A workshop that serves pineapple growers needs a driverless field vehicle to straddle one double row and put flower-inducing liquid into the heart of each plant. The job is now done by hand, bent over spiny leaves. The workshop will build 40 a year with its own staff and aims at a making cost of 25,000 euros each.

The vehicle runs in furrows on both sides of the bed, in mud, rain and heat up to 35 °C. It must not crush the furrow or tear the leaves. Growers charge at 48 V and carry the vehicle on a trailer. One person must be able to exchange a flat battery in the field without lifting more than 25 kg. The liquid is water-based and buffered near neutral.

People walk in the same furrows. A person ahead or behind must stop the vehicle, and a stop control to ISO 13850 must be in reach at every corner.

| Target or limit | Value |
|---|---|
| Furrow centres (given) | 1,400 mm |
| Furrow floor width (given) | 250 mm |
| Plant rows in the bed (given) | 500 mm apart |
| Leaves to pass under it | 600 mm high, 1,050 mm across |
| Hearts stray from the row line | 120 mm each way |
| Lowest dosing point | 520 mm above ground |
| Liquid carried | 100 L |
| Travel speed | 0.6 m/s |
| Slope, fully loaded | climb and hold 20° |
| Mean ground pressure, loaded | 25 kPa at most |
| Empty mass | 600 kg at most |
| Width on the trailer | 2,050 mm at most |
| Height, closed | 1,350 mm at most |
| Running time | 4 h at a mean 1,600 W |

---

**What the field asks of the machine**

I size everything for 780 kg: an estimated 680 kg empty, plus 100 kg of liquid. That is 7,650 N. On a 20° slope, with a rolling resistance of 0.1, the tracks must push 7,650 x (0.342 + 0.094) = 3,340 N. The other cases are a turn on the spot, a bank under one end of a track, and the robot standing on two diagonal corners.

**Tracks in the furrows**

Four wheels would each carry 1,910 N. A 200 mm tyre would need a contact patch 380 mm long to stay at 25 kPa. Two rubber tracks, 200 mm wide, bear over the 1,030 mm between their end rollers: 7,650 / (2 x 0.2 x 1.03) = 18.6 kPa. They also steer by speed difference, so no steering gear stands among the leaves.

Each track has two rocking links with two rollers each. A link swings 7° each way, which lets one roller rise about 20 mm over a clod while its partner sinks as far. The idler is large, so the belt meets banks with a 250 mm radius. The sprocket sits high at the rear, and the belt below it clears the ground by 113 mm.

**Legs outside the bed**

The track beam lies inside the belt loop and can only be reached from the side. Legs on the inner side, at the same distance from the track, would leave 986 mm between them, too little for the leaves. The legs therefore stand outside and leaf shields line the tunnel, 1,184 mm apart.

The price is a lever of 177 mm from track to leg. A quarter of the weight gives 339 Nm, or about 20 MPa in the 80 x 60 x 4 mm tube at its rivet-nut holes. On two diagonal legs it is 40 MPa. In a turn on the spot, friction pushes each leg sideways with up to 0.6 x 1,910 = 1,150 N at the ground, 650 mm below the top hole: 750 Nm, or another 44 MPa. Even added up, these stay well inside S235. The deck's main crosses, with less than half the section modulus, and the idler's rods on a bank must still be worked out. Legs, outriggers and track beams share this tube. The deck is welded from 60 x 40 x 3 mm tube.

**Drive inside the width limit**

The sprocket has 12 teeth of 60 mm pitch, a pitch radius of 114.6 mm. The climb needs 3,340 / 2 x 0.1146 = 191 Nm a side. A 4.8 Nm motor through 50:1 gives 240 Nm before losses, and I rate it at 210 Nm. The reducer is rated at 250 Nm. At 60 rpm the belt runs at 0.72 m/s. Turning on the spot at a friction of 0.6 needs about 140 Nm.

A motor in line with the sprocket loses on width. The bearing housing and its cover end 782 mm from the middle. Motor, brake and encoder add 216 mm, leaving 27 mm a side for the reducer. A right-angle reducer lets the motor stand upright behind the guard. Two 6208 bearings carry the belt pull, so the reducer sees only torque.

Holding 20° takes 3.0 Nm at the motor. The spring-applied brake gives 8 Nm, and its hand release latches for towing.

**Keeping the belt on in reverse**

Peak torque in reverse pulls the idler back with 2 x 420 / 0.1146 = 7,330 N. Below that preload the belt could go slack and jump teeth. Two springs of 12 mm wire, squeezed by 51 mm at 79.1 N/mm each, hold 8,070 N. They yield another 25 mm when a stone gets in. One stud sets the tension over 60 mm and also squeezes the springs at assembly, so no press is needed. The idler's fork slides on two 30 mm rods in greased sleeves.

**Reaching the plant hearts**

Each row has its own nozzle on a belt-driven slide with 150 mm of travel each way. Its stepper gives 50 N; moving about 1 kg up to 500 mm/s within 10 mm takes 12.5 N.

Both slides ride on one beam. Lowering a beam into the crop would tear leaves, so it stays inside the body over its whole 250 mm stroke. Only two springy lances, 220 mm long, pass through slots in the belly pan. The tips go from 708 mm down to 458 mm above ground.

A single central screw would take the twist of a jammed outer nozzle. I use two Tr16x4 screws, 850 mm apart, belted to one motor. Raising 500 N takes about 0.9 Nm at the screws, at a friction of 0.15, against the motor's 2 Nm. Vibration could defeat that friction and let the beam sink onto a hand, so the motor has a spring-applied brake of 1 Nm, which makes it 40 mm longer; without friction, 500 N would turn the screws with 0.32 Nm. If something catches under a nozzle near one end, the 1,110 N that the motor's 2 Nm can reach would put about 1,980 N on each ball bushing there, which stands only 1,180 N at rest. The driver therefore limits the lift to 600 N, or about 1,070 N a bushing. At a friction of 0.10 the same torque gives 1,360 N a bushing, so the limit must be lowered. Cameras look down 330 mm ahead of the nozzles.

**Packing the body low**

Packs on the roof, even lying flat, would bring the height to 1,401 mm. They go over the tracks, in space that is otherwise empty. The tank lies in front, the lift in the middle and the control box behind. Two 48 V, 75 Ah packs hold 7.2 kWh. Each weighs 38 kg and slides out level on acetal runners, through a side hatch, onto a trolley.

**Made by laser, brake, saw and lathe**

At 40 a year and 25,000 euros each, press tools for the body would not pay back. The cost aim therefore gives the body its flat facets: the panels are laser-cut and folded, and the shells' open seams are welded. The sheet is aluminium 5052, because steel of the same thickness weighs 2.9 times as much and rusts at every scratch. The roof skin is ASA plastic, so the antennas can sit under it.

The tank is the one moulded piece. Rotational moulding needs the cheapest tool, and HDPE suits the liquid. The seats for the sprocket's bearing housings are machined on the track frames after welding, in line.

Motors, reducers, belts, bearings, valves, slides and all electronics but the controller board are bought.

**Stops, cables and hoses**

Four mushroom buttons, four radars over the furrows, a radio stop and two hood switches feed one two-channel relay. It drops the contactor and closes the brakes, and nothing restarts before a reset. Under each mushroom button lies a yellow disc, 60 mm across, because ISO 13850 asks for a yellow background and the shell is white. Motor cables, 18 mm across, pass through the shell walls and down behind the guards. Leads and hose reach each nozzle through two energy chains. On the controller board each kind of pin-out has its own plug series.

**Assembly and service**

Frames are welded, machined and coated first. Each track unit is completed with its belt slack, then tensioned and bolted to the legs by M12 screws. Pans, trays, tank, lift and control box follow, then shells, hoods, roof, batteries and guards. In service the hoods swing up, the roof lifts off after two screws, which are reached through the battery hatches, and the guard skirts come off alone for work on the tracks.

**Check against the brief**

- Furrows and rows: met in size. Tracks are 1,400 mm apart and 200 mm wide; slides are 500 mm apart. Steering has 25 mm each side, to be tested. The guards hang 140 mm up, 85 mm beyond the furrow floor; I must ask the buyer how high the beds stand there.
- Leaves: met. The tunnel is 1,184 mm wide. The lowest fixed point over the crop is the drain spout, at 676 mm.
- Heart offset: met, 150 mm each way.
- Dosing point: met, 458 mm.
- Liquid: met, 100 L, with 106 L to the brim.
- Speed: met for driving, 0.72 m/s; with dosing not shown until the buyer gives the dose.
- Slope: brake torque is met, 8 Nm against 3.0 Nm. Drive torque isn't shown: 210 Nm against 191 Nm, at a guessed rolling resistance that must be measured before the reducer is chosen; grip and fore-and-aft balance are to be tested.
- Ground pressure: met, 18.6 kPa.
- Empty mass: missed. The pieces add up to about 680 kg, and the two track units are nearly half of it. I see no cheap way to save 80 kg, so I must ask the buyer whether 680 kg may stand, plus what the larger, split packs add.
- Width: met, 1,829 mm over the guard screws.
- Height: met, 1,215 mm.
- Running time: met by new packs only, 7,200 / 1,600 = 4.5 h, of which 4.05 h pass before the last tenth of the charge; to be tested in heat. Worn to 80% of their capacity they last 3.6 h, so packs of 4 / 3.6 = 1.11 times the capacity are needed.
- Battery exchange: met at a row's end, if the trolley, not designed yet, stands level with the runners. Between the beds there is no room for a trolley, nor to stand at the hatch without treading on the next bed, so there the need is missed. Once a tenth of the charge is left, the controller therefore takes up no new row, but finishes its own and waits at the end: 720 Wh last 27 minutes, or 970 m at 0.6 m/s. For a robot that stops short of the end, each pack must be split in two, at 1.11 x 38 / 2 = 21 kg plus the added case and protection board. How the halves are held, plugged in and wired has still to be worked out; this costs money and some mass.
- Person detection and stops: designed in, to be tested. ISO 13850's performance level c isn't shown: if the one contactor welds, brakes of 8 Nm face motors of 9.6 Nm, so a second is needed.
- Mud, rain and heat: not shown; the control box's temperature at 35 °C must be worked out and the seals tested.
- Charging: met, by a 58 V socket for the 48 V packs.
- Cost: not costed; to be done before release. Folded facets, shared tube sizes and the single moulding serve it.

Weak spots remain. The guards reach 914 mm from the middle, but the next beds' leaves begin at 1,400 - 525 = 875 mm, so the guards brush them. Their ends taper inward over 90 mm, to 818 mm from the middle, to lead the leaves aside, and a run beside a grown bed must show that none tear; otherwise legs, guards, reducers and motors must move in by 39 mm. The nozzles cannot follow a plant along the bed, so the dose sets the pace. A swing of 240 mm, between hearts that stray to opposite sides, takes about 0.52 s, while the cameras give 0.55 s of warning at 0.6 m/s; such plants need a slower pass. Only one side of the lift has a position sensor, so a jumped belt would tilt the beam unnoticed; the left side must get one too. Sockets of the same kind on the board can still be swapped, so the final test works each valve, brake and sensor by itself.

**Open points**

The model that follows does not have the larger, split packs yet.

- Its release waits for them, for the buyer's answer on mass and for the other points left open above.
- The run beside a grown bed can be made with the first machine.

design.py (build123d, millimetres) builds the pieces and their assembly, and ends with product, the parts list, where each made piece names the folder of its shop programs. Its other words: bodies: what moves as one, the first standing still; joins: how the copies of a body hold; joints: a tree, each at 0 in the pose drawn; stops: copies that meet at the end of a range; loops: pins that close a linkage; couples: gears, screws, belts and cables; rolls: how it runs on the floor; springs: their two ends; cables: drawn only; order: each copy with the way it comes from, and how far; show: about six seconds of the product at work; along: threaded on before the wire is fixed; carries: the load of its use; yearly: how many are made in a year; spec: the ratings, loads, sizes and flows of such a product; drives: what moves each axis; tools: tool points with their payload. Part 1 of 5:

FILE: design.py
"""Straddling pineapple field robot: a tracked portal that doses each plant's heart. The lamps at -y lead."""

import math
from collections import defaultdict
from functools import cache

from build123d import *


X, Y, Z = Vector(1, 0, 0), Vector(0, 1, 0), Vector(0, 0, 1)
SIDES = {"left": -1, "right": 1}
CLEAR = {3: 3.4, 4: 4.5, 5: 5.5, 6: 6.6, 8: 9, 10: 11, 12: 13.5, 16: 17.5}  # clearance holes
PITCH = {3: 0.5, 4: 0.7, 5: 0.8, 6: 1, 8: 1.25, 10: 1.5, 12: 1.75, 16: 2}
RIVET_NUTS = {5: (7, 18, 4.5, 14), 6: (9, 14, 5, 14), 8: (11, 17, 5, 17)}  # hole, length, where the thread starts and ends
NUT_HOLE, CLINCH_HOLE = {d: sizes[0] for d, sizes in RIVET_NUTS.items()}, 8.7
G14, G12 = (13.157, 1.337), (20.955, 1.814)  # pipe threads G1/4 and G1/2: diameter, pitch

# Body
GAUGE = 1400
CLEARANCE, ROOF_Z, HALF_LENGTH, HALF_PANEL = 705, 1215, 1050, 643
SKIN, SHUT_GAP, CREASE_R = 2, 3, 6
ROOF_FRONT, ROOF_REAR, FRONT_CREASE, REAR_CREASE = -335, 625, -515, 910
BROW_Y, BROW_Z, LIP_TOP, TAIL_TOP, LIP_Z = -1026, 1065, 1039, 1060, 910
SLOPE = (ROOF_Z - BROW_Z) / (FRONT_CREASE - BROW_Y)
NOTCH_W, NOTCH_H = 248, 17
HOOD_NICK, FASCIA_NICK = (16, 60), (14, 50)  # across and along: at the far hood's crease, and at the fascia's lower corners
LEDGE_Z, LEDGE, FASCIA_FOOT, FASCIA_RAKE = 907, 62, 695, 25
LAMP_X, LAMP_DROP, LAMP_W, LAMP_H, LAMP_RIM = 458, 89, 200, 96, 14
WALL_X = HALF_PANEL + SHUT_GAP
STRIP_X, SHOULDER_X, SHOULDER_Y, WAIST_X, WAIST_Z, SILL_X, SILL_Y, SILL_Z = 744, 815, -610, 866, 1075, 906, -885, 710
NOSE_Y, NOSE_Z, NOSE_TOP_Y, CHIN_Y, CHIN_Z, TAIL_SHOULDER_Y = -1098, 942, -1036, -1035, 704, 812
STOP_X, STOP_Z = 850, 900
GUARD_X, GUARD_W, GUARD_T, GUARD_SPLIT, GUARD_KNEE, GUARD_FOOT = 910, 94, 3, 535, 296, 140
GUARD_BROW_Y, GUARD_KNEE_Y, GUARD_FOOT_Y = -1016, -1126, -1094
GUARD_TAIL_Y, GUARD_HOCK_Y, GUARD_HEEL_Y = 655, 700, 660
GUARD_LEAD = 90  # the length over which each end tapers inward

# Rubber track
BELT_W, BELT_PITCH, BELT_LINKS = 200, 60, 68
CARCASS, TREAD, CORD, HORN_H, HORN_IN, HORN_OUT = 28, 12, 8, 22, 13, 30
TOOTH_H = 19
IDLER_Y, IDLER_Z, IDLER_R = -985, 265, 210

# Undercarriage
SPROCKET_Y, SPROCKET_Z, SPROCKET_TEETH, DISC_T = IDLER_Y + 1500, 260, 12, 20
SPROCKET_R = SPROCKET_TEETH * BELT_PITCH / (2 * math.pi) - CORD
ROLLER_R, ROLLER_HALF, WHEEL_HALF, AXLE_HALF, AXLE_D = 60, 55, 60, 67, 20
ROLLER_Z, ROLLER_FLANK, ROLLER_WAIST, ROLLER_HOLE, END_THREAD = CARCASS + TREAD + ROLLER_R, HORN_OUT + 3, ROLLER_R - HORN_H - 4, 40, 30
ROLLER_BEARING, SHAFT_BEARING = (AXLE_D, 47, 14), (40, 80, 18)  # 6204 and 6208
ROLLER_SEAL, SEAL_ROOM, AXLE_SLOT, AXLE_WASHER = (28, 47, 7), 8, AXLE_D + 0.3, 6
ROCKER_YS, ROCKER_Z, ROCKER_ARM, ROCKER_T, ROCKER_SWING = (-540, 170), 125, 160, 8, 7
BOSS_D, BOSS_HALF, BUSH_D, BUSH_FLANGE, PIVOT_HALF, BRACKET_T, BRACKET_HALF = 40, 75, 25, 3, 78.5, 8, 70
PIVOT_RING, PIN_END, PIN_SCREW_HOLE, GREASE_WAY, GREASE_AT = (32, 4), PIVOT_HALF + BRACKET_T + 2, 12.5, 3, BOSS_HALF - 28
BOX_W, BOX_H, BOX_WALL = 80, 60, 4
BEAM_Z, BEAM_FRONT, BEAM_REAR = 220, -705, 380
BEAM_TOP, BEAM_FOOT = BEAM_Z + BOX_H / 2, BEAM_Z - BOX_H / 2
PLATE, END_PLATE_T = 12, 5
HUB_D, HUB_PCD, HUB_FLANGE_D, HUB_FLANGE_T, HUB_BOLTS = 70, 100, 128, 14, 6
DISC_BORE = HUB_D + 0.2

# Tensioner
ROD_X, ROD_Z, ROD_D, ROD_NECK, ROD_TAIL = 50, 284, 30, 25, 20
TAKE_UP, SLACKEN, RECOIL = 15, 45, 25
FORK_BACK = IDLER_Y + IDLER_R + 10
SLEEVE_Y, SLEEVE_L, SLEEVE_D, SLEEVE_BORE = FORK_BACK + PLATE + SLACKEN, 400, 45, 35
GUIDE_BUSH, WIPER_L, GUIDE_PLATE_AT = (ROD_D + 0.25, 38, 30), 7, 55  # a load on the idler bears 2.7 times over on the bushes
YOKE_Y = SLEEVE_Y + SLEEVE_L + TAKE_UP
SPRING_D, SPRING_WIRE, SPRING_FITTED, SPRING_FREE, SPRING_COILS = 64, 12, 319, 370, 19  # 8070 N the pair; peak torque in reverse pulls the idler with 7330 N, the brake with 6980 N
GUIDE_FLANGE, GUIDE_L, ROD_WASHER = 4, 80, 3
SPRING_Y = YOKE_Y + PLATE + GUIDE_FLANGE
PUSH_Y, PUSH_T = SPRING_Y + SPRING_FITTED + GUIDE_FLANGE, 16
ANCHOR_Y, ANCHOR_T, ANCHOR_RIB_X, STUD_L = PUSH_Y + 89, 20, 29, 150

# Track drive, measured outward from the middle of the track
SHAFT_D, KEY_W, KEY_H, KEY_L, KEY_SINK, KEY_ATS, SHAFT_END = 40, 12, 8, 56, 5, (0, 112), 145
SPOT_D, SPOT_FACE = 142, 1  # taken off each cheek after welding
HUB_HALF, CHEEK_OUT, SEAT_AT, HOUSING_OUT = 35, BOX_W / 2 + PLATE - SPOT_FACE, 50, 72
HOUSING_D, HOUSING_PILOT, HOUSING_PCD, COVER_T, SEAL = 140, 95, 120, 10, (50, 65, 8)
MOTOR_AT, MOTOR_RISE, MOTOR_W, MOTOR_L, MOTOR_PILOT, MOTOR_PCD, MOTOR_SHAFT = 138, 205, 130, 150, 110, 145, 22
END_FLOAT = 1  # the inboard bearing may move by this each way
SHAFT_COLLAR, CAP_FLOOR, BRAKE_L, ENCODER_L, REDUCTION = 6, 87, 40, 26, 50

# Legs and deck
LEG_YS, LEG_OUT, LEG_FOOT = (-560, 250), GUARD_X - GUARD_T, 165
LEG_IN = LEG_OUT - BOX_H
PAD_L, PAD_W, PAD_T, TAPPED_T, PAD_BOLTS = 140, 120, 10, 16, (110, 80)
PILOT_D, PILOT_L, PILOT_OUT = 16, 24, 9
PAD_X, LEG_TOP = LEG_OUT - 2 - PAD_W / 2, CLEARANCE - TAPPED_T - PAD_T
GUARD_BOLT_ZS = (320, 490, 575, 650)
TUBE_W, TUBE_H, TUBE_WALL = 40, 60, 3
DECK_Z = CLEARANCE + TUBE_H
RAIL_X, OUTER_RAIL_X, CROSS_HALF = WALL_X - TUBE_W / 2, 870, 890
CROSS_YS = (-890, -270, -20, 620, 920)
ROW_X, BRACKET_HOLES, MOUNT_X, PAN_XS, LIFT_FOOT_XS = 250, 30, 340, (-550, -190, 190, 550), (-300, -100, 100, 300)
DUCT_X, DUCT_W, DUCT_H = 568, 68, 32
STAY_X = 480
DRAIN_VALVE_X = STAY_X - BRACKET_HOLES / 2
EYE_L, EYE_D, EYE_DROP = 80, 30, 34
RADAR_X, RADAR_AT, RADAR_SCREW_YS = 70, (20, -34), (-BRACKET_HOLES, 0)  # from the rail, and from the outermost cross tube
WALL_SCREW_YS, TRAY_SCREW_YS = (-850, -640, 400, 860), (-270, 0, 270)
PAN_T, PAN_HALF, SHIELD_X, SHIELD_FOOT = 3, 585, 592, 520
PACK_W, PACK_L, PACK_H, TRAY_H, TRAY_T = 186, 630, 205, 140, 2.5
RUNNER_W, RUNNER_L, RUNNER_T, RUNNER_X, RUNNER_Y, RUNNER_HOLES = 40, 230, 6, 22, 180, 140
PACK_X, PACK_Y = (RAIL_X + OUTER_RAIL_X) / 2, sum(LEG_YS) / 2
HATCH_L, HATCH_H, HATCH_Z, HATCH_LIP, PULL_W, PULL_H = 900, 300, 896, 22, 100, 36
TAIL_PORT_X, TAIL_PORT_Z, TAIL_PORT_D, REAR_STOP_X, RESET_Z, BUTTON_HOLE = 695, 900, 48, 820, 990, 22.5

# Hood hinges and struts, as (toward the hood's lip, up) from the pivot
PIVOT_BACK, PIVOT_Z, HOOD_OPEN = 65, 1180, 55
RIB_X, RIB_T, JOURNAL_D, DOUBLER_T = 616, 6, 12, 8
STRUT_X = (RIB_X + RIB_T / 2 + WALL_X) / 2
STRUT_FOOT, STRUT_HEAD = (62, -40), (330, -20)
CATCH_X, CATCH_Y, MAGNET_H, HOOD_SWITCH_X, GRIP_W = 590, HALF_LENGTH - 38, 8, 558, 20
ROOF_SKIN, ROOF_PEG_YS, ROOF_PEG_Z, FASCIA_SCREW_Y, FASCIA_SCREW_ZS = 3, (-180, 470), 1190, 998, (790, 872)
ROOF_SCREW, TONGUE_W = ((ROOF_REAR + ROOF_FRONT) / 2, 1000), 60  # one screw a side, which is driven through the battery's hatch

# Tank and pump
TANK_Y, TANK_W, TANK_L, TANK_H, TANK_R, TANK_WALL = -580, 720, 580, 280, 30, 5
FLOOR_T, STRAP_W, STRAP_T, STRAP_SINK = 3, 50, 3, 8
FOAM_T, FOAM_SQUEEZED = 6, 4
FLOOR_Z = DECK_Z + FLOOR_T
FILLER_AT, FILLER_D, FILLER_PCD, SUCTION_AT, RETURN_AT, PORT_D = (0, -80), 140, 170, (-150, -80), (130, 215), 40
TANK_FOOT_R, OUTLET_THREAD, OUTLET_DROP = 16, (26.441, 1.814), 37  # G3/4
PUMP_AT, PUMP_FEET, MANIFOLD_AT, MANIFOLD_L, MANIFOLD_W, MANIFOLD_H, GALLERY_Z = (-170, -150), (120, 90), (130, -150), 120, 40, 50, 28

# Lift and spray beam
LIFT_STROKE, LIFT_Y, LIFT_WEB, LIFT_EDGE, LIFT_HALF, LIFT_TOP, LIFT_T = 250, 288, 232, 322, 505, 1160, 3
SCREW_X, LEAD, LIFT_ROD_D, LIFT_ROD_SPAN, FLANGE_UNIT = 425, 4, 16, 58, 48
CARRIAGE_Z, CARRIAGE_L, CARRIAGE_W, CARRIAGE_H, NUT_D, NUT_PCD = 1040, 190, 50, 80, 25, 36
BUSHING_D, BUSHING_L = 28, 37  # LM16UU; two on each rod take the beam's overhang as a couple
BOOM_Y, BOOM_Z, BOOM_HALF, BOOM_W, BOOM_H, BOOM_WALL, DROP_T = LIFT_Y + 100, 1040, 512, 40, 80, 4, 5  # lowered, beam and valves stay above the pan
BOOM_BACK, BOOM_TOP = BOOM_Y + BOOM_W / 2, BOOM_Z + BOOM_H / 2
SLIDE_HALF, SLIDE_RAIL_L, SLIDE_RAIL_Z, SLIDE_BLOCK_H, CARRIER_T, SHELF_T = 150, 346, BOOM_Z - 23, 16, 5, 6
PULLEY_TEETH, PULLEY_R, TOOTH_BELT_T, TOOTH_BELT_W, SLIDE_BELT_Z = 20, 15.3, 2.2, 9, BOOM_Z + 15
LIFT_BELT_ZS = {"left": LIFT_TOP + 9, "right": LIFT_TOP + 29}
SLIDE_MOTOR_X, SLIDE_IDLER_X = 470, 30
CARRIER_Y = BOOM_BACK + SLIDE_BLOCK_H
PULLEY_Y = CARRIER_Y + CARRIER_T + PULLEY_R + TOOTH_BELT_T
STEPPER_W, STEPPER_HOLES, STEPPER_PILOT, STEPPER_SHAFT = 57, 47.14, 38.1, 8  # NEMA 23
VALVE_Z, LANCE_L, LANCE_SLOT = BOOM_Z - 60, 220, 28
ANTENNA_Z, BRACKET_SHEET, CAMERA_Y, CAMERA_Z = 1116, 4, 135, 1178
CAMERA_XS, ANTENNA_XS = {"Row camera": (-ROW_X, ROW_X), "Depth camera": (0,)}, {"Antenna": (-360, 360), "Radio antenna": (130,)}
CHAIN_T, CHAIN_W, CHAIN_R, CHAIN_L, CHAIN_MOUTH = 16, 38, 48, 320, 29  # energy chains; an end's mouth lies so far ahead of its screws
LIFT_CHAIN_X, CARRIER_HALF, MAST_HALF = 190, 32, 10
TOWER_SHIFT, STAY_W, STAY_T, STAY_Z = 4, 30, 4, 1085  # each tower slides in slots to tension its belt

# Control box
CASE_Y, CASE_W, CASE_L, CASE_H, CASE_T, CHASSIS_T, MOUNT_H = sum(CROSS_YS[3:]) / 2, 820, 360, 166, 3, 6, 20
CASE_Z = DECK_Z + MOUNT_H + CASE_T + CHASSIS_T
ENTRY_Z, ENTRY_PITCH, ENTRY_ROWS, ENTRY_COLUMNS = 100, 23, (-13, 13), 13
MOTOR_ENTRY = ENTRY_COLUMNS // 2  # the motor's cable has the upper membrane of this column
COOLER_X, COOLER_W, COOLER_BASE, COOLER_H, FAN_W, FAN_H = 200, 200, 8, 45, 120, 25
BOARD_AT, BOARD_W, BOARD_L, BOARD_T, BOARD_HOLES, BOARD_RISE = (0, -100), 160, 120, 1.6, (150, 110), 14


# ---------------------------------------------------------------- sketch and feature helpers

UP = (Align.CENTER, Align.CENTER, Align.MIN)
DOWN = (Align.CENTER, Align.CENTER, Align.MAX)


def on(point, way=Z, x=None):
    """A place whose z points along way."""
    return Plane(origin=point, z_dir=way, x_dir=x).location


def grid(w, l):
    return [(i * w / 2, j * l / 2) for i in (-1, 1) for j in (-1, 1)]


def ring_of(pcd, count, start=0):
    return [tuple(Vector(pcd / 2, 0).rotate(Axis.Z, start + 360 * k / count))[:2] for k in range(count)]


def outline(*corners):
    """A face through corners (x, y) or (x, y, radius)."""
    points, runs = [Vector(*c[:2]) for c in corners], []
    for k, corner in enumerate(corners):
        p = points[k]
        a, b = (points[k - 1] - p).normalized(), (points[(k + 1) % len(points)] - p).normalized()
        half, radius = math.radians(a.get_angle(b)) / 2, corner[2] if len(corner) > 2 else 0
        back = radius / math.tan(half)
        runs.append((p + a * back, p + (a + b).normalized() * (radius / math.sin(half) - radius), p + b * back) if radius else (p,))
    edges = []
    for before, run in zip(runs[-1:] + runs, runs):
        edges.append(Edge.make_line(before[-1], run[0]))
        if len(run) == 3:
            edges.append(Edge.make_three_point_arc(*run))
    return Face(Wire(edges))


def half_section(*corners):
    """The face of a turned piece through corners (radius, z) or (radius, z, chamfer)."""
    points, out = [Vector(c[0], 0, c[1]) for c in corners], []
    for k, corner in enumerate(corners):
        p, neighbours = points[k], (points[k - 1], points[(k + 1) % len(points)])
        out += [p + (q - p).normalized() * corner[2] for q in neighbours] if len(corner) > 2 else [p]
    return Face(Wire.make_polygon(out))


def wrap(wheels, grow=0):
    """The closed path round wheels (x, y, radius), which are listed anticlockwise."""
    normals, edges = [], []
    for a, b in zip(wheels, wheels[1:] + wheels[:1]):
        span = Vector(b[0] - a[0], b[1] - a[1])
        normals.append(span.normalized().rotate(Axis.Z, -math.degrees(math.acos((a[2] - b[2]) / span.length))))
    touch = lambda k, normal: Vector(*wheels[k][:2]) + normal * (wheels[k][2] + grow)
    for k, normal in enumerate(normals):
        before = normals[k - 1]
        if (normal - before).length > 1e-6:
            edges.append(Edge.make_tangent_arc(touch(k, before), Z.cross(before), touch(k, normal)))
        edges.append(Edge.make_line(touch(k, normal), touch((k + 1) % len(wheels), normal)))
    return Wire(edges)


def drill(d, depth, points, way=-Z):
    """Holes that start at points and run along way."""
    with Locations(*[on(p, way) for p in points]):
        Cylinder(d / 2, depth, align=UP, mode=Mode.SUBTRACT)


def slots(d, travel, depth, points, way=-Z, along=X):
    """Slotted holes, which allow for travel along a direction."""
    slot = Face(wrap([(travel / 2, 0, d / 2), (-travel / 2, 0, d / 2)]))
    extrude([on(p, way, along) * slot for p in points], depth, dir=way, mode=Mode.SUBTRACT)


def boss(d, height, points, way=Z):
    with Locations(*[on(p, way) for p in points]):
        Cylinder(d / 2, height, align=UP)


def block(low, high, mode=Mode.ADD):
    with Locations((Vector(low) + Vector(high)) / 2):
        Box(*(abs(b - a) for a, b in zip(low, high)), mode=mode)


def at_z(z, points):
    return [(x, y, z) for x, y in points]


def hexagon(across_flats, z, height, mode=Mode.ADD):
    corners = ring_of(across_flats / math.cos(math.radians(30)), 6)
    extrude(Pos(0, 0, z) * outline(*corners), height, dir=Z, mode=mode)


def box_section(w, h, wall):
    """A cold-formed hollow section."""
    rounded = lambda w, h, r: outline((-w / 2, -h / 2, r), (w / 2, -h / 2, r), (w / 2, h / 2, r), (-w / 2, h / 2, r)).outer_wire()
    return Face(rounded(w, h, 1.5 * wall), [rounded(w - 2 * wall, h - 2 * wall, 0.5 * wall)])


def strip(profile, along, start, end):
    """Facets of a sheet whose profile of 3D points runs from start to end along a direction."""
    return [[Vector(a) + along * start, Vector(a) + along * end, Vector(b) + along * end, Vector(b) + along * start] for a, b in zip(profile, profile[1:])]


def flange(a, b, way, depth, inset=(0, 0)):
    """The facet that stands on the edge from a to b."""
    a, b = Vector(a), Vector(b)
    run = (b - a).normalized()
    a, b = a + run * inset[0], b - run * inset[1]
    return [a, b, b + way * depth, a + way * depth]


def folded(facets, t, way, radius=None, gap=0):
    """Bent sheet. Convex facets give one of its faces, and the metal lies toward way from the first. Each further facet folds
    from the first one that its first edge lies on, with an inside radius (or one for each fold); other edges stand back by gap."""
    facets = [[Vector(p) for p in facet] for facet in facets]
    radii = radius if isinstance(radius, list) else [radius or t] * len(facets)
    middle = lambda f: sum(f, Vector()) / len(f)
    edges = lambda f: list(zip(f, f[1:] + f[:1]))

    def inward(facet, a, b):
        run, reach = (b - a).normalized(), middle(facet) - a
        return (reach - run * reach.dot(run)).normalized()

    def cut_back(points, a, into, depth):
        kept = []
        for p, q in edges(points):
            u, v = (p - a).dot(into) - depth, (q - a).dot(into) - depth
            kept += [p] * (u > -1e-7) + ([p + (q - p) * (u / (u - v))] if u * v < 0 and min(abs(u), abs(v)) > 1e-7 else [])
        return kept

    first = (facets[0][1] - facets[0][0]).cross(facets[0][2] - facets[0][1]).normalized()
    normals, flats, folds = [first if first.dot(way) > 0 else -first], list(facets), []
    for k, facet in enumerate(facets[1:], 1):
        a, b = facet[:2]
        run = (b - a).normalized()
        parent = next(j for j in range(k) if sum((p - a).cross(run).length < 1e-5 for p in facets[j]) > 1)
        back, ahead = inward(facets[parent], a, b), inward(facet, a, b)
        angle, axis = 180 - back.get_angle(ahead), ahead.cross(back).normalized()
        inside = normals[parent].dot(ahead) > 0
        reach = radii[k - 1] + t * inside
        setback = reach * math.tan(math.radians(angle / 2))
        normals.append(normals[parent].rotate(Axis((0, 0, 0), axis), angle))
        flats[parent], flats[k] = cut_back(flats[parent], a, back, setback), cut_back(flats[k], a, ahead, setback)
        folds.append((parent, k, a, run, back, ahead, setback, angle, Axis(a + back * setback + normals[parent] * (reach if inside else -reach), axis)))
    if gap:
        for k, facet in enumerate(facets):
            for a, b in edges(facet):
                flats[k] = cut_back(flats[k], a, inward(facet, a, b), gap)
    solids = [Solid.extrude(Face(Wire.make_polygon(flat)), normal * t) for flat, normal in zip(flats, normals)]
    for parent, k, a, run, back, ahead, setback, angle, axis in folds:
        spans = [[(p - a).dot(run) for p in flats[j] if abs((p - a).dot(into) - setback) < 1e-5] for j, into in ((parent, back), (k, ahead))]
        p, q = (a + back * setback + run * s for s in (max(map(min, spans)), min(map(max, spans))))
        solids.append(Solid.revolve(Face(Wire.make_polygon([p, q, q + normals[parent] * t, p + normals[parent] * t])), angle, axis))
    return solids[0].fuse(*solids[1:]).clean()


def in_plane(a, b, c, x, z):
    """The point of the plane through a, b and c that has this x and z."""
    n = (b - a).cross(c - a)
    return Vector(x, a.Y - (n.X * (x - a.X) + n.Z * (z - a.Z)) / n.Y, z)


def handed(facets, side):
    return [[Vector(side * p.X, p.Y, p.Z) for p in map(Vector, facet)] for facet in facets]


# ---------------------------------------------------------------- standard parts

CAP_HEADS = {3: (5.5, 2.5), 4: (7, 3), 5: (8.5, 4), 6: (10, 5), 8: (13, 6), 10: (16, 8), 12: (18, 10)}  # head, key
BUTTON_HEADS = {4: (7.6, 2.2, 2.5), 5: (9.5, 2.75, 3), 6: (10.5, 3.3, 4), 8: (14, 4.4, 5)}  # head, height, key
SUNK_HEAD, SUNK_BY = 11.2, 0.6  # ISO 10642 M5, and how far it lies under the face


@cache
def make_cap_screw(d, length):
    head, key = CAP_HEADS[d]
    with BuildPart() as screw:
        revolve(half_section((0, -length), (d / 2, -length, d / 10), (d / 2, 0), (head / 2, 0), (head / 2, d, d / 10), (0, d)), Axis.Z)
        hexagon(key, 0.45 * d, d, Mode.SUBTRACT)
    return screw.part


@cache
def make_button_screw(d, length):
    head, height, key = BUTTON_HEADS[d]
    with BuildPart() as screw:
        revolve(half_section((0, -length), (d / 2, -length, d / 10), (d / 2, 0), (head / 2, 0), (head / 2, 0.15 * height), (0.43 * head, 0.55 * height), (0.3 * head, height), (0, height)), Axis.Z)
        hexagon(key, 0.35 * height, d, Mode.SUBTRACT)
    return screw.part


@cache
def make_runner_screw():
    with BuildPart() as screw:
        revolve(half_section((0, -10), (2.5, -10, 0.5), (2.5, 2.5 - SUNK_HEAD / 2), (SUNK_HEAD / 2, 0), (0, 0)), Axis.Z)
        hexagon(3, -2, 2, Mode.SUBTRACT)
    return screw.part


@cache
def make_nut(d, across_flats, height):
    with BuildPart() as nut:
        hexagon(across_flats, 0, height)
        drill(d, height, [(0, 0, height)])
    return nut.part


@cache
def make_ring(bore, outside, height):
    with BuildPart() as ring:
        Cylinder(outside / 2, height, align=UP)
        drill(bore, height, [(0, 0, height)])
    return ring.part


def make_inner_ring(bore, outside, width):
    return make_ring(bore, bore + 0.32 * (outside - bore), width)


def make_outer_ring(bore, outside, width):
    return make_ring(bore + 0.32 * (outside - bore) + 0.6, outside, width)


@cache
def make_rivet_nut(d):
    """Knurled and flush, with its mouth on z = 0. The bulge that it throws up behind the wall is left off"""
    hole, length, start, end = RIVET_NUTS[d]
    with BuildPart() as nut:
        Cylinder(hole / 2, length, align=DOWN)
        drill(d + 0.4, start, [(0, 0, 0)])
        drill(d, end, [(0, 0, 0)])
    return nut.part


@cache
def make_clinch_nut():
    with BuildPart() as nut:
        revolve(half_section((3, -0.9), (4.35, -0.9), (4.35, 0), (5.5, 0), (5.5, 4), (3, 4)), Axis.Z)
    return nut.part


# ---------------------------------------------------------------- bodywork: the panels share the machine's origin

# Corners of the right side shell, on the inside of its sheet
SHELL_TOP = ROOF_Z - SKIN
on_slope = lambda x, y: Vector(x, y, SHELL_TOP + SLOPE * (y - FRONT_CREASE))
CREASE, SHOULDER, NOSE_TOP = on_slope(STRIP_X, FRONT_CREASE), on_slope(SHOULDER_X, SHOULDER_Y), on_slope(STRIP_X + 4, NOSE_TOP_Y)
NOSE, CHIN, SILL = Vector(STRIP_X, NOSE_Y, NOSE_Z), Vector(STRIP_X, CHIN_Y, CHIN_Z), Vector(SILL_X, SILL_Y, SILL_Z)
WAIST = in_plane(NOSE_TOP, NOSE, SILL, WAIST_X, WAIST_Z)
TAIL_CREASE, TAIL_SHOULDER = Vector(STRIP_X, REAR_CREASE, SHELL_TOP), Vector(SHOULDER_X, TAIL_SHOULDER_Y, SHOULDER.Z)
TAIL, TAIL_FOOT = Vector(STRIP_X, HALF_LENGTH - SKIN, TAIL_TOP), Vector(STRIP_X, HALF_LENGTH - FASCIA_RAKE - SKIN, CHIN_Z)
TAIL_WAIST = in_plane(TAIL_CREASE, TAIL_SHOULDER, TAIL, WAIST_X, WAIST_Z)
TAIL_SILL = in_plane(TAIL, TAIL_FOOT, TAIL_WAIST, SILL_X, SILL_Z)
SEAM = 0.04  # each edge of a welded seam stands back by this
inboard = lambda p, x=WALL_X: Vector(x, p.Y, p.Z)


def hatch_place(side):
    """On the outside of the side panel, abreast of the battery; x runs along the machine."""
    fall = Vector(SILL_X - WAIST_X, 0, SILL_Z - WAIST_Z)
    normal, point = handed([[fall.cross(Y).normalized(), Vector(WAIST_X, PACK_Y, WAIST_Z) + fall * ((HATCH_Z - WAIST_Z) / fall.Z)]], side)[0]
    return Plane(origin=point + normal * SKIN, x_dir=Y, z_dir=normal)


def side_panel(side):
    facets = [[WAIST, TAIL_WAIST, TAIL_SILL, SILL], [WAIST, TAIL_WAIST, TAIL_SHOULDER, SHOULDER], [SHOULDER, TAIL_SHOULDER, TAIL_CREASE, CREASE],
              [CREASE, TAIL_CREASE, inboard(TAIL_CREASE), inboard(CREASE)], flange(SILL, TAIL_SILL, -X, 14, (12, 12))]
    with BuildPart() as panel:
        add(folded(handed(facets, side), SKIN, X * side, [CREASE_R] * 3 + [SKIN], SEAM))
        with BuildSketch(hatch_place(side)):  # the battery's hatch
            RectangleRounded(HATCH_L + 2, HATCH_H + 2, 21)
        extrude(amount=-SKIN, mode=Mode.SUBTRACT)
    return panel.part


HATCH_SCREWS = [(i * (HATCH_L / 2 - 40), j * (HATCH_H - HATCH_LIP) / 2) for i in (-1, 0, 1) for j in (-1, 1)]


@cache
def make_hatch():
    """It lies flush in the side panel"""
    with BuildPart() as hatch:
        with BuildSketch():
            RectangleRounded(HATCH_L, HATCH_H, 20)
            RectangleRounded(PULL_W + 0.6, PULL_H + 0.6, 6, mode=Mode.SUBTRACT)
        extrude(amount=-SKIN)
        drill(CLEAR[6], SKIN, at_z(0, HATCH_SCREWS))
    return hatch.part


@cache
def make_hatch_pull():
    """A closed pocket with a lip for the fingers"""
    with BuildPart() as pull:
        for grow, z, depth, mode in ((0, 0, -24, Mode.ADD), (20, 0, 2, Mode.ADD), (-3, 0, -22, Mode.SUBTRACT), (-12, 2, -2, Mode.SUBTRACT)):
            with BuildSketch(Plane.XY.offset(z)):
                RectangleRounded(PULL_W + grow, PULL_H + grow, 6)
            extrude(amount=depth, mode=mode)
    return pull.part


@cache
def make_hatch_frame():
    """The ledge behind the opening"""
    with BuildPart() as frame:
        with BuildSketch():
            RectangleRounded(HATCH_L + 30, HATCH_H + 30, 20)
            RectangleRounded(HATCH_L - 2 * HATCH_LIP, HATCH_H - 2 * HATCH_LIP, 8, mode=Mode.SUBTRACT)
        extrude(amount=-SKIN)
        drill(CLINCH_HOLE, SKIN, at_z(0, HATCH_SCREWS))
    return frame.part


def stop_place(side, end="near"):
    """On the outside of a corner facet. Those on the tail are 30 nearer the middle"""
    a, b, c, x = (NOSE_TOP, NOSE, SILL, STOP_X) if end == "near" else (TAIL, TAIL_FOOT, TAIL_WAIST, REAR_STOP_X)
    normal, point = (c - a).cross(b - a).normalized(), in_plane(a, b, c, x, STOP_Z)
    normal, point = handed([[normal * math.copysign(1, normal.X), point]], side)[0]
    return Plane(origin=point + normal * SKIN, z_dir=normal)


def nose_cap(side):
    facets = [[NOSE_TOP, NOSE, inboard(NOSE), inboard(NOSE_TOP)], [inboard(NOSE_TOP), NOSE_TOP, SHOULDER, CREASE, inboard(CREASE)],
              [inboard(NOSE), NOSE, CHIN, inboard(CHIN)], [NOSE_TOP, NOSE, SILL, WAIST], [NOSE_TOP, WAIST, SHOULDER], [NOSE, CHIN, SILL]]
    with BuildPart() as cap:
        add(folded(handed(facets, side), SKIN, -Y, gap=SEAM))
        drill(BUTTON_HOLE, SKIN, [stop_place(side).origin], -stop_place(side).z_dir)
    return cap.part


def tail_place(side, z=TAIL_PORT_Z):
    """On the outside of the tail: isolator and reset button on the left, the charge socket on the right"""
    normal, point = X.cross(TAIL_FOOT - TAIL).normalized(), in_plane(TAIL, TAIL_FOOT, inboard(TAIL), side * TAIL_PORT_X, z)
    return Plane(origin=point + normal * SKIN, x_dir=X, z_dir=normal)


def tail_cap(side):
    facets = [[TAIL, TAIL_FOOT, inboard(TAIL_FOOT), inboard(TAIL)], [inboard(TAIL), TAIL, TAIL_CREASE, inboard(TAIL_CREASE)],
              [TAIL, TAIL_FOOT, TAIL_SILL, TAIL_WAIST], [TAIL, TAIL_WAIST, TAIL_SHOULDER, TAIL_CREASE]]
    with BuildPart() as cap:
        add(folded(handed(facets, side), SKIN, Y, gap=SEAM))
        for d, seat in [(TAIL_PORT_D + 0.5, tail_place(side)), (BUTTON_HOLE, stop_place(side, "far"))] + [(BUTTON_HOLE, tail_place(side, RESET_Z))] * (side < 0):
            drill(d, SKIN, [seat.origin], -seat.z_dir)
    return cap.part


# Each hood: the way its lip points along y, and its pivot's y
HOODS = {"near": (-1, ROOF_FRONT + PIVOT_BACK), "far": (1, ROOF_REAR - PIVOT_BACK)}
from_pivot = lambda end, u, v: (HOODS[end][1] + HOODS[end][0] * u, PIVOT_Z + v)
WALL_NUTS = [(y, ROOF_PEG_Z) for y in ROOF_PEG_YS] + [(way * FASCIA_SCREW_Y, z) for way in (-1, 1) for z in FASCIA_SCREW_ZS]
WALL_WINDOWS = [(-780, 905, 330, 170), (-200, 900, 500, 140), (770, 905, 340, 100)]  # middle, length, height; beside the lift the wall is closed


def shell_wall(side):
    """Closes the side shell, and stands on the deck by two feet"""
    x, level = WALL_X + SKIN, lambda a, b: a + (b - a) * ((DECK_Z - a.Z) / (b.Z - a.Z))
    wall = [inboard(p, x) for p in (level(TAIL, TAIL_FOOT), level(NOSE, CHIN), NOSE, NOSE_TOP, CREASE, TAIL_CREASE, TAIL)]
    feet = [flange((x, a, DECK_Z), (x, b, DECK_Z), -X, TUBE_W - 2) for a, b in ((CROSS_YS[0], LEG_YS[0] - 30), (LEG_YS[1] + 30, CROSS_YS[-1]))]
    with BuildPart() as panel:
        add(folded(handed([wall, *feet], side), SKIN, -X * side, gap=SEAM))
        with BuildSketch(Plane.YZ.offset(side * x)):
            for y, z, length, height in WALL_WINDOWS:
                with Locations((y, z)):
                    RectangleRounded(length, height, 40)
            with Locations(WALL_NUTS):
                Circle(CLINCH_HOLE / 2)
            with Locations([from_pivot(end, *spot) for end in HOODS for spot in ((0, 0), STRUT_FOOT)]):
                Circle(CLEAR[6] / 2)
            with Locations(ROOF_SCREW):
                SlotCenterToCenter(3, CLEAR[6], rotation=90)
            with Locations([(p.Y, p.Z) for p in wall[2:]]):  # room for the caps' bends
                Circle(3)
        extrude(amount=-side * SKIN, mode=Mode.SUBTRACT)
        drill(CLEAR[6], SKIN, [(side * RAIL_X, y, DECK_Z) for y in WALL_SCREW_YS], Z)
    return panel.part


DOUBLER_SPAN = math.hypot(*STRUT_FOOT)


@cache
def make_doubler():
    """Behind the wall, it carries the pins of a hood and its strut"""
    with BuildPart() as plate:
        with BuildSketch():
            with Locations((DOUBLER_SPAN / 2, 0)):
                SlotCenterToCenter(DOUBLER_SPAN, 50)
        extrude(amount=DOUBLER_T / 2, both=True)
        drill(6, DOUBLER_T, [(x, 0, DOUBLER_T / 2) for x in (0, DOUBLER_SPAN)])
    return plate.part


def guard_edge(z, y_top, y_knee):
    """The y of a guard's sloping end, on the inside of its sheet."""
    return y_knee + (y_top - y_knee) * (z - GUARD_KNEE) / (CLEARANCE - GUARD_KNEE) - math.copysign(GUARD_T, y_top)


guard_front = lambda z: Vector(LEG_OUT, guard_edge(z, GUARD_BROW_Y, GUARD_KNEE_Y), z)
guard_rear = lambda z: Vector(LEG_OUT, guard_edge(z, GUARD_TAIL_Y, GUARD_HOCK_Y), z)


def guard(side, facets, bolt_zs):
    with BuildPart() as panel:
        add(folded(handed(facets, side), GUARD_T, X * side, 4, SEAM))
        drill(CLEAR[8], GUARD_T, [(side * LEG_OUT, y, z) for y in LEG_YS for z in bolt_zs], X * side)
    return panel.part


def guard_rim(a, b, depth=GUARD_W - GUARD_T):
    """The facet that turns in toward the track from the edge a to b. At the guard's ends it also leans outward, so that they lead leaves aside."""
    def lean(p):
        end = (p.Y > LEG_YS[1] + PAD_L) - (p.Y < LEG_YS[0] - PAD_L)
        return p - X * depth + Y * (end * GUARD_LEAD * depth / (GUARD_W - GUARD_T))
    return [a, b, lean(b), lean(a)]


def guard_top(side):
    """The fender rail. Its top flange is notched at the legs."""
    top = CLEARANCE - GUARD_T
    face = [guard_front(GUARD_SPLIT + 0.5), guard_front(top), guard_rear(top), guard_rear(GUARD_SPLIT + 0.5)]
    before, after = ([Vector(LEG_OUT, y + way * (PAD_L / 2 + 10), top) for y in LEG_YS] for way in (-1, 1))
    return guard(side, [face, guard_rim(face[0], face[1]), guard_rim(face[1], before[0]), guard_rim(after[0], before[1], 45),
                        guard_rim(after[1], face[2], 45), guard_rim(face[2], face[3])], GUARD_BOLT_ZS[2:])


def guard_skirt(side):
    """It comes off by itself, for work on the track."""
    foot = GUARD_FOOT + GUARD_T
    face = [guard_front(GUARD_SPLIT - 0.5), guard_front(GUARD_KNEE), Vector(LEG_OUT, GUARD_FOOT_Y + GUARD_T, foot),
            Vector(LEG_OUT, GUARD_HEEL_Y, foot), guard_rear(GUARD_KNEE), guard_rear(GUARD_SPLIT - 0.5)]
    return guard(side, [face, *(guard_rim(a, b) for a, b in zip(face, face[1:]))], GUARD_BOLT_ZS[:2])


@cache
def make_left_side_panel():
    return side_panel(-1)


@cache
def make_right_side_panel():
    return side_panel(1)


@cache
def make_left_nose_cap():
    return nose_cap(-1)


@cache
def make_right_nose_cap():
    return nose_cap(1)


@cache
def make_left_tail_cap():
    return tail_cap(-1)


@cache
def make_right_tail_cap():
    return tail_cap(1)


@cache
def make_left_shell_wall():
    return shell_wall(-1)


@cache
def make_right_shell_wall():
    return shell_wall(1)


@cache
def make_left_guard_top():
    return guard_top(-1)


@cache
def make_right_guard_top():
    return guard_top(1)


@cache
def make_left_guard_skirt():
    return guard_skirt(-1)


@cache
def make_right_guard_skirt():
    return guard_skirt(1)


# Hoods and their ribs are drawn about the pivot, with y toward the lip.
to_pivot = lambda end, y, z: ((y - HOODS[end][1]) * HOODS[end][0], z - PIVOT_Z)
HOOD_LINES = {"near": [to_pivot("near", *p) for p in ((ROOF_FRONT - SHUT_GAP, ROOF_Z), (FRONT_CREASE, ROOF_Z), (BROW_Y, BROW_Z), (-HALF_LENGTH, LIP_TOP), (-HALF_LENGTH, LIP_Z))],
              "far": [to_pivot("far", *p) for p in ((ROOF_REAR + SHUT_GAP, ROOF_Z), (REAR_CREASE, ROOF_Z), (HALF_LENGTH, TAIL_TOP), (HALF_LENGTH, LIP_Z))]}
KEEPER_ZS = (942, 966)


def hood(end):
    line = HOOD_LINES[end]
    lip, foot = line[-1]
    with BuildPart() as panel:
        add(folded(strip([(0, u, v) for u, v in line], X, -HALF_PANEL, HALF_PANEL), SKIN, -Z, CREASE_R))
        with BuildSketch(Plane.XZ.offset(-lip)):  # finger notch
            with Locations((0, foot)):
                RectangleRounded(NOTCH_W, 2 * NOTCH_H, 8)
        extrude(amount=SKIN, mode=Mode.SUBTRACT)
        if end == "far":
            crease, top = line[1]
            with BuildSketch(Plane.XY.offset(top)):
                with Locations([(side * HALF_PANEL, crease - 12 - HOOD_NICK[1] / 2) for side in SIDES.values()]):
                    RectangleRounded(2 * HOOD_NICK[0], HOOD_NICK[1], 6)
            extrude(amount=-SKIN, mode=Mode.SUBTRACT)
    return panel.part


@cache
def make_grip_bar():
    """Behind the notch, it gives both hands a face to lift by"""
    with BuildPart() as bar:
        with BuildSketch():
            add(outline((-NOTCH_W / 2, 0), (-NOTCH_W / 2, -GRIP_W, 8), (NOTCH_W / 2, -GRIP_W, 8), (NOTCH_W / 2, 0)))
        extrude(amount=RIB_T)
    return bar.part


def hood_rib(end):
    """A gooseneck that swings the hood's edge up over the roof"""
    (crease, top), brow, (lip, foot) = HOOD_LINES[end][1], HOOD_LINES[end][2], HOOD_LINES[end][-1]
    fall, under = math.atan2(top - brow[1], brow[0] - crease), SKIN + 0.2
    knee = Vector(crease - under * math.tan(fall / 2), top - under)
    toe = Vector(lip - 30, knee.Y - (lip - 30 - knee.X) * math.tan(fall))
    with BuildPart() as rib:
        with BuildSketch(Plane.YZ):
            add(outline((85, knee.Y), (knee.X, knee.Y, 10), (toe.X, toe.Y, 10), (lip - 12, toe.Y - 40, 10), (lip - 12, foot + 16, 4), (lip - 62, foot + 16, 4), (lip - 66, toe.Y - 45, 30),
                        (STRUT_HEAD[0] + 8, STRUT_HEAD[1] - 22, 60), (114, -14, 20), (100, -84, 50), (36, -122, 22), (-24, 12, 12), (14, 24, 12), (50, -80, 8), (85, -42, 40)))
            Circle(JOURNAL_D / 2 + 0.15, mode=Mode.SUBTRACT)
        extrude(amount=RIB_T / 2, both=True)
        drill(6, RIB_T, [(RIB_T / 2, *STRUT_HEAD)], -X)
        drill(5, RIB_T, [(RIB_T / 2, *to_pivot(end, HOODS[end][0] * CATCH_Y, z)) for z in KEEPER_ZS], -X)
    return rib.part


@cache
def make_near_hood():
    return hood("near")


@cache
def make_far_hood():
    return hood("far")


@cache
def make_near_hood_rib():
    return hood_rib("near")


@cache
def make_far_hood_rib():
    return hood_rib("far")


JOURNAL_L = RIB_T + 2


def pivot_bush(spacer):
    """A spacer that stands on z = 0, and the journal on top of it."""
    with BuildPart() as bush:
        revolve(half_section((CLEAR[6] / 2, 0), (9, 0, 0.5), (9, spacer), (JOURNAL_D / 2, spacer), (JOURNAL_D / 2, spacer + JOURNAL_L, 0.4), (CLEAR[6] / 2, spacer + JOURNAL_L)), Axis.Z)
    return bush.part


HOOD_SPACER, STRUT_SPACER = WALL_X - RIB_X - JOURNAL_L / 2, WALL_X - STRUT_X - JOURNAL_L / 2


@cache
def make_hood_bush():
    return pivot_bush(HOOD_SPACER)


@cache
def make_strut_bush():
    return pivot_bush(STRUT_SPACER)


STRUT_LINES = [Vector(STRUT_HEAD).rotate(Axis.Z, angle) - Vector(STRUT_FOOT) for angle in (0, HOOD_OPEN)]
STRUT_SHUT, STRUT_STROKE, STRUT_SWING = STRUT_LINES[0].length, STRUT_LINES[1].length - STRUT_LINES[0].length, STRUT_LINES[0].get_angle(STRUT_LINES[1])
STRUT_TUBE, STRUT_GLAND = 190, 15


def strut_eye(z):
    boss(20, RIB_T, [(-RIB_T / 2, 0, z)], X)
    drill(JOURNAL_D + 0.2, RIB_T, [(-RIB_T / 2, 0, z)], X)


@cache
def make_strut_tube():
    with BuildPart() as tube:
        revolve(half_section((0, 16), (9, 16, 2), (9, STRUT_TUBE, 1), (4.05, STRUT_TUBE), (4.05, STRUT_TUBE - STRUT_GLAND), (7.5, STRUT_TUBE - STRUT_GLAND), (7.5, 30), (0, 30)), Axis.Z)
        block((-RIB_T / 2, -5, 7), (RIB_T / 2, 5, 17))
        strut_eye(0)
    return tube.part


@cache
def make_strut_rod():
    piston = STRUT_TUBE - STRUT_GLAND - STRUT_STROKE
    with BuildPart() as rod:
        revolve(half_section((0, piston - 12), (7.45, piston - 12), (7.45, piston), (4, piston), (4, STRUT_SHUT - 16), (0, STRUT_SHUT - 16)), Axis.Z)
        block((-RIB_T / 2, -3, STRUT_SHUT - 17), (RIB_T / 2, 3, STRUT_SHUT - 7))
        strut_eye(STRUT_SHUT)
    return rod.part


@cache
def make_locking_strut_rod():
    """Its sprung sleeve tips in behind the tube at full stroke, and is pressed straight to shut the hood."""
    plain, foot, head = make_strut_rod(), STRUT_TUBE - STRUT_STROKE + 1, STRUT_SHUT - 20
    with BuildPart() as rod:
        add(plain)
        revolve(half_section((9.5, foot), (10.5, foot), (10.5, head, 2), (3, head), (3, head - 6), (9.5, head - 6)), Axis.Z)
    return rod.part


KEEPER_Z = LEDGE_Z + MAGNET_H


@cache
def make_keeper():
    """A steel foot on the hood's rib that lands on the catch magnet and covers the hood's switch; its slots set the shut gap"""
    with BuildPart() as keeper:
        add(folded(strip([(0, 0, 64), (0, 0, 0), (-66, 0, 0)], Y, -16, 16), SKIN, -X))
        slots(CLEAR[5], 4, SKIN, [(0, 0, z - KEEPER_Z) for z in KEEPER_ZS], -X, Z)
    return keeper.part


@cache
def make_catch_magnet():
    with BuildPart() as magnet:
        Cylinder(12.5, MAGNET_H, align=UP)
        drill(5, MAGNET_H - 1, [(0, 0, 0)], Z)
    return magnet.part


SWITCH_PLUG = (0, 0, -40)


@cache
def make_hood_switch():
    with BuildPart() as switch:
        boss(12, MAGNET_H - 2 - SWITCH_PLUG[2], [SWITCH_PLUG])
        hexagon(17, 0, 4)
    return switch.part


ROOF_L, ROOF_Y = ROOF_REAR - ROOF_FRONT, (ROOF_REAR + ROOF_FRONT) / 2


@cache
def make_roof_frame():
    """Its windows let the antennas see the sky through the plastic skin. Its side rims sit on four pegs, and a tongue of each holds it down"""
    top = [Vector(x, y, 0) for x, y in ((-WALL_X, -ROOF_L / 2), (WALL_X, -ROOF_L / 2), (WALL_X, ROOF_L / 2), (-WALL_X, ROOF_L / 2))]
    peg, hole = (z - ROOF_Z + ROOF_SKIN for z in (ROOF_PEG_Z, ROOF_SCREW[1]))
    rims = [flange(top[k - 1], top[k], -Z, *((22, (5, 5)) if k % 2 else (20 - hole, (100, 100)))) for k in range(4)]
    with BuildPart() as frame:
        add(folded([top, *rims], SKIN, -Z))
        with BuildSketch():
            with GridLocations(600, 300, 2, 3):
                RectangleRounded(540, 250, 30)
        extrude(amount=-SKIN, mode=Mode.SUBTRACT)
        with BuildSketch(Plane.YZ):
            for way in (-1, 1):
                add(outline(*[(way * y, *rest) for y, *rest in ((TONGUE_W / 2, -34, 10), (TONGUE_W / 2, hole - 30), (ROOF_L / 2 - 50, hole - 30), (ROOF_L / 2 - 50, -34))][::way]))
            with Locations([(y - ROOF_Y, peg + CAP_HEADS[6][0] / 2) for y in ROOF_PEG_YS]):
                add(outline((-5.5, 0, 2), (-5.5, -9), (-12, -20), (12, -20), (5.5, -9), (5.5, 0, 2)))
            with Locations((0, hole)):
                Circle(CLINCH_HOLE / 2)
        extrude(amount=WALL_X, both=True, mode=Mode.SUBTRACT)
    return frame.part


@cache
def make_roof():
    with BuildPart() as roof:
        with BuildSketch():
            RectangleRounded(2 * HALF_PANEL, ROOF_L, 2)
        extrude(amount=ROOF_SKIN)
    return roof.part


# The fascia's origin is the middle of its upper edge, and y points into the body.
FASCIA_DOWN = Vector(0, FASCIA_RAKE, FASCIA_FOOT - LEDGE_Z)
LAMP_PLANES = [Plane(origin=X * side * LAMP_X + FASCIA_DOWN.normalized() * LAMP_DROP, x_dir=X, z_dir=FASCIA_DOWN.cross(X)) for side in SIDES.values()]
LAMP_SCREWS = grid(LAMP_W - LAMP_RIM, LAMP_H - 2 * LAMP_RIM)
LAMP_BEZEL, LAMP_BACK, LAMP_WELL = 8, 22, 6
LAMP_PLUGS = [(x, 0, -LAMP_BACK - 10) for x in (-50, 50)]  # in, and on to the next lamp


@cache
def make_fascia():
    face = [X * -WALL_X, X * WALL_X, X * WALL_X + FASCIA_DOWN, X * -WALL_X + FASCIA_DOWN]
    rims = [flange(face[0], face[1], Y, LEDGE, (5, 5)), flange(face[2], face[3], Y, 22, (FASCIA_NICK[0],) * 2), flange(face[1], face[2], Y, 66, (8, 70)), flange(face[0], face[3], Y, 66, (8, 70))]
    with BuildPart() as fascia:
        add(folded([face, *rims], SKIN, Y))
        with BuildSketch(*LAMP_PLANES):
            RectangleRounded(LAMP_W - 2 * LAMP_RIM, LAMP_H - LAMP_RIM, 10)
            with Locations(LAMP_SCREWS):
                Circle(CLEAR[4] / 2)
        extrude(amount=SKIN, both=True, mode=Mode.SUBTRACT)
        drill(CLEAR[6], 2 * WALL_X, [(-WALL_X, HALF_LENGTH - FASCIA_SCREW_Y, z - LEDGE_Z) for z in FASCIA_SCREW_ZS], X)
        for side in SIDES.values():
            drill(CLEAR[5], SKIN, [(side * CATCH_X, HALF_LENGTH - CATCH_Y, 0)])
            block((side * (WALL_X - FASCIA_NICK[0]), 0, FASCIA_DOWN.Z), (side * WALL_X, LEDGE, FASCIA_DOWN.Z + FASCIA_NICK[1]), Mode.SUBTRACT)
        drill(12.5, SKIN, [(-HOOD_SWITCH_X, HALF_LENGTH - CATCH_Y, 0)])
    return fascia.part


LAMP_FACE = (LAMP_W - 2 * LAMP_RIM - 14, LAMP_H - 2 * LAMP_RIM)


@cache
def make_lamp_housing():
    with BuildPart() as lamp:
        with BuildSketch():
            RectangleRounded(LAMP_W, LAMP_H, 14)
        extrude(amount=LAMP_BEZEL)
        chamfer(lamp.edges().group_by(Axis.Z)[-1], 2)
        with BuildSketch():
            RectangleRounded(LAMP_W - 2 * LAMP_RIM - 1, LAMP_H - LAMP_RIM - 1, 10)
        extrude(amount=-LAMP_BACK)
        with BuildSketch(Plane.XY.offset(LAMP_BEZEL)):
            RectangleRounded(*LAMP_FACE, 8)
        extrude(amount=-LAMP_BEZEL - LAMP_WELL, mode=Mode.SUBTRACT)
        boss(12, 10, LAMP_PLUGS, Z)
        drill(4, 7, at_z(0, LAMP_SCREWS), Z)
    return lamp.part


@cache
def make_lamp_lens():
    """An oval projector between two light bars, with a post at each end."""
    with BuildPart() as lens:
        with BuildSketch(Plane.XY.offset(-LAMP_WELL)):
            with Locations((0, 4)):
                RectangleRounded(144, 46, 6)
                RectangleRounded(118, 32, 6, mode=Mode.SUBTRACT)
            with Locations((0, 12)):
                Ellipse(26, 14)
        extrude(amount=LAMP_WELL + 4)
    return lens.part


BUTTON_PLUG, STOP_DISC_D, STOP_DISC_T = (0, 0, -48), 60, 1.5

@cache
def make_stop_button():
    with BuildPart() as button:
        revolve(half_section((0, BUTTON_PLUG[2]), (11, BUTTON_PLUG[2]), (11, 0), (14, 0), (14, 5), (9, 5), (9, 12), (15, 14), (15, 20), (10, 24), (0, 25)), Axis.Z)
    return button.part


@cache
def make_reset_button():
    with BuildPart() as button:
        revolve(half_section((0, BUTTON_PLUG[2]), (11, BUTTON_PLUG[2]), (11, 0), (14, 0), (14, 8, 1), (10, 8), (10, 6), (0, 6)), Axis.Z)
    return button.part


TAIL_PORT_BACK = 62
ISOLATOR_STUDS = [(0, y, -TAIL_PORT_BACK) for y in (-12, 12)]
CHARGE_PINS = [(x, 0, -TAIL_PORT_BACK) for x in (15, 0, -15)]  # plus, minus, pilot


def tail_port():
    """A flange on a threaded barrel."""
    revolve(half_section((0, 12 - TAIL_PORT_BACK), (TAIL_PORT_D / 2, 12 - TAIL_PORT_BACK, 1), (TAIL_PORT_D / 2, 0), (32, 0), (32, 5, 2), (0, 5)), Axis.Z)


@cache
def make_isolator():
    with BuildPart() as switch:
        tail_port()
        boss(44, 10, [(0, 0, 0)])
        block((-4, -21, 10), (4, 21, 22))
        boss(16, 12, ISOLATOR_STUDS)
    return switch.part


@cache
def make_charge_socket():
    with BuildPart() as socket:
        tail_port()
        boss(52, 14, [(0, 0, 0)])  # its cap
        boss(12, 12, CHARGE_PINS)
    return socket.part


# ---------------------------------------------------------------- legs and deck

@cache
def make_leg():
    """Its origin is on the ground, under the outer face."""
    with BuildPart() as leg:
        extrude(Pos(-BOX_H / 2, 0, LEG_FOOT) * box_section(BOX_H, BOX_W, BOX_WALL), LEG_TOP - LEG_FOOT, dir=Z)
        drill(NUT_HOLE[8], BOX_WALL, [(0, 0, z) for z in GUARD_BOLT_ZS], -X)
    return leg.part


@cache
def make_gusset():
    with BuildPart() as gusset:
        with BuildSketch(Plane.XZ):
            add(outline((-10, 0), (-56, 0), (-56, -10), (-10, -120), (0, -120), (0, -10)))
        extrude(amount=ROCKER_T / 2, both=True)
    return gusset.part


def deck_tube(length, top=(), bottom=()):
    """A tube along x that lies on z = 0, with holes for M6 rivet nuts; those that stay empty vent it."""
    with BuildPart() as tube:
        extrude(Plane.YZ * (Pos(0, TUBE_H / 2) * box_section(TUBE_W, TUBE_H, TUBE_WALL)), length / 2, both=True)
        for xs, z, way in ((top, TUBE_H, -Z), (bottom, 0, Z)):
            if xs:
                drill(NUT_HOLE[6], TUBE_WALL, [(x, 0, z) for x in xs], way)
    return tube.part


both = lambda *xs: [side * x for x in xs for side in SIDES.values()]
STRAP_XS = both(ROW_X - BRACKET_HOLES / 2, ROW_X + BRACKET_HOLES / 2)
RAIL_SPANS = {"Front rail": (CROSS_YS[0] - TUBE_W / 2 - 10, LEG_YS[0] - TUBE_W / 2), "Middle rail": (LEG_YS[0] + TUBE_W / 2, LEG_YS[1] - TUBE_W / 2),
              "Rear rail": (LEG_YS[1] + TUBE_W / 2, CROSS_YS[-1] + TUBE_W / 2 + 10)}


END_CROSSES = {-1: CROSS_YS[0], 1: CROSS_YS[-1]}  # by the way that their end of the machine looks
RADAR_NUT_YS = [y + way * v for way, y in END_CROSSES.items() for v in RADAR_SCREW_YS]


def end_rail(name):
    a, b = RAIL_SPANS[name]
    return deck_tube(b - a, *([y - (a + b) / 2 for y in ys if a < y < b] for ys in (WALL_SCREW_YS, RADAR_NUT_YS)))


@cache
def make_front_rail():
    return end_rail("Front rail")


@cache
def make_rear_rail():
    return end_rail("Rear rail")


@cache
def make_middle_rail():
    return deck_tube(LEG_YS[1] - LEG_YS[0] - TUBE_W, TRAY_SCREW_YS, TRAY_SCREW_YS)


@cache
def make_main_cross():
    return deck_tube(2 * CROSS_HALF, LIFT_FOOT_XS, PAN_XS)


@cache
def make_inner_cross():
    return deck_tube(2 * RAIL_X - TUBE_W, STRAP_XS + both(MOUNT_X, STAY_X - BRACKET_HOLES, STAY_X, DUCT_X), PAN_XS)


@cache
def make_tow_eye():
    """For towing and lashing; it laps the rail's inner face, and its origin is level with the rail's underside."""
    with BuildPart() as eye:
        with BuildSketch(Plane.YZ):
            add(outline((-EYE_L / 2, 45, 6), (-EYE_L / 2, -2 * EYE_DROP, 34), (EYE_L / 2, -2 * EYE_DROP, 34), (EYE_L / 2, 45, 6)))
            with Locations((0, -EYE_DROP)):
                Circle(EYE_D / 2, mode=Mode.SUBTRACT)
        extrude(amount=ROCKER_T / 2, both=True)
    return eye.part


# Each pan: its ends, and the cross tubes that it is screwed to. The cameras look down between the two.
PANS = {"Front pan": (-HALF_LENGTH + 60, CROSS_YS[2] + TUBE_W / 2, CROSS_YS[:3]), "Rear pan": (LEG_YS[1] - TUBE_W / 2, HALF_LENGTH - 60, (LEG_YS[1], *CROSS_YS[3:]))}


def pan(name):
    front, rear, rows = PANS[name]
    with BuildPart() as sheet:
        with BuildSketch():
            with Locations((0, (front + rear) / 2)):
                RectangleRounded(2 * PAN_HALF, rear - front, 15)
        extrude(amount=-PAN_T)
        drill(8, PAN_T, [(x, y, 0) for x in PAN_XS for y in rows])  # wide, for the plastic's growth
        if name == "Front pan":
            drill(30, PAN_T, [(DRAIN_VALVE_X, CROSS_YS[0] + SENSOR_AT[1] + DRAIN_SPOUT[2], 0)])
        else:  # it shuts the lift's bay off from spray and leaves
            slots(LANCE_SLOT, 2 * SLIDE_HALF + 6, PAN_T, [(x, NOZZLE_Y, 0) for x in both(ROW_X)])
            slots(8, 104, PAN_T, [(x + u, CASE_Y, 0) for x in both(COOLER_X) for u in range(-49, 50, 14)], along=Y)  # the coolers blow out here
    return sheet.part


@cache
def make_front_pan():
    return pan("Front pan")


@cache
def make_rear_pan():
    return pan("Rear pan")


@cache
def make_grommet(bore, hole):
    """It is drawn a little larger than its hole."""
    with BuildPart() as grommet:
        revolve(half_section((bore / 2, -10), (hole / 2 + 0.4, -10, 1), (hole / 2 + 0.4, 0), (hole / 2 + 6, 0), (hole / 2 + 6, 4), (bore / 2, 4)), Axis.Z)
    return grommet.part


@cache
def make_leaf_shield():
    half, x = (LEG_YS[1] - LEG_YS[0]) / 2, SHIELD_X - RAIL_X
    with BuildPart() as shield:
        add(folded(strip([(x, 0, SHIELD_FOOT - CLEARANCE), (x, 0, 0), (TUBE_W / 2 - 2, 0, 0)], Y, -half, half), PAN_T, X, 10))
        drill(CLEAR[6], PAN_T, [(0, y, 0) for y in TRAY_SCREW_YS])
    return shield.part


# The tray's x points out of the hatch, and its origin is level with the rails' tops.
TRAY_SPAN, TRAY_HALF, PACK_Z, EAR_T = OUTER_RAIL_X - RAIL_X, PACK_L / 2 + 2 + TRAY_T, TRAY_T + RUNNER_T, 3
EAR_X, EAR_SCREWS = PACK_W / 2 - EAR_T, [(y, z) for y in both(TRAY_HALF + 25) for z in (45, 115)]
RUNNER_SCREWS = [(RUNNER_X + x, y) for x in both(RUNNER_HOLES / 2) for y in both(RUNNER_Y)]
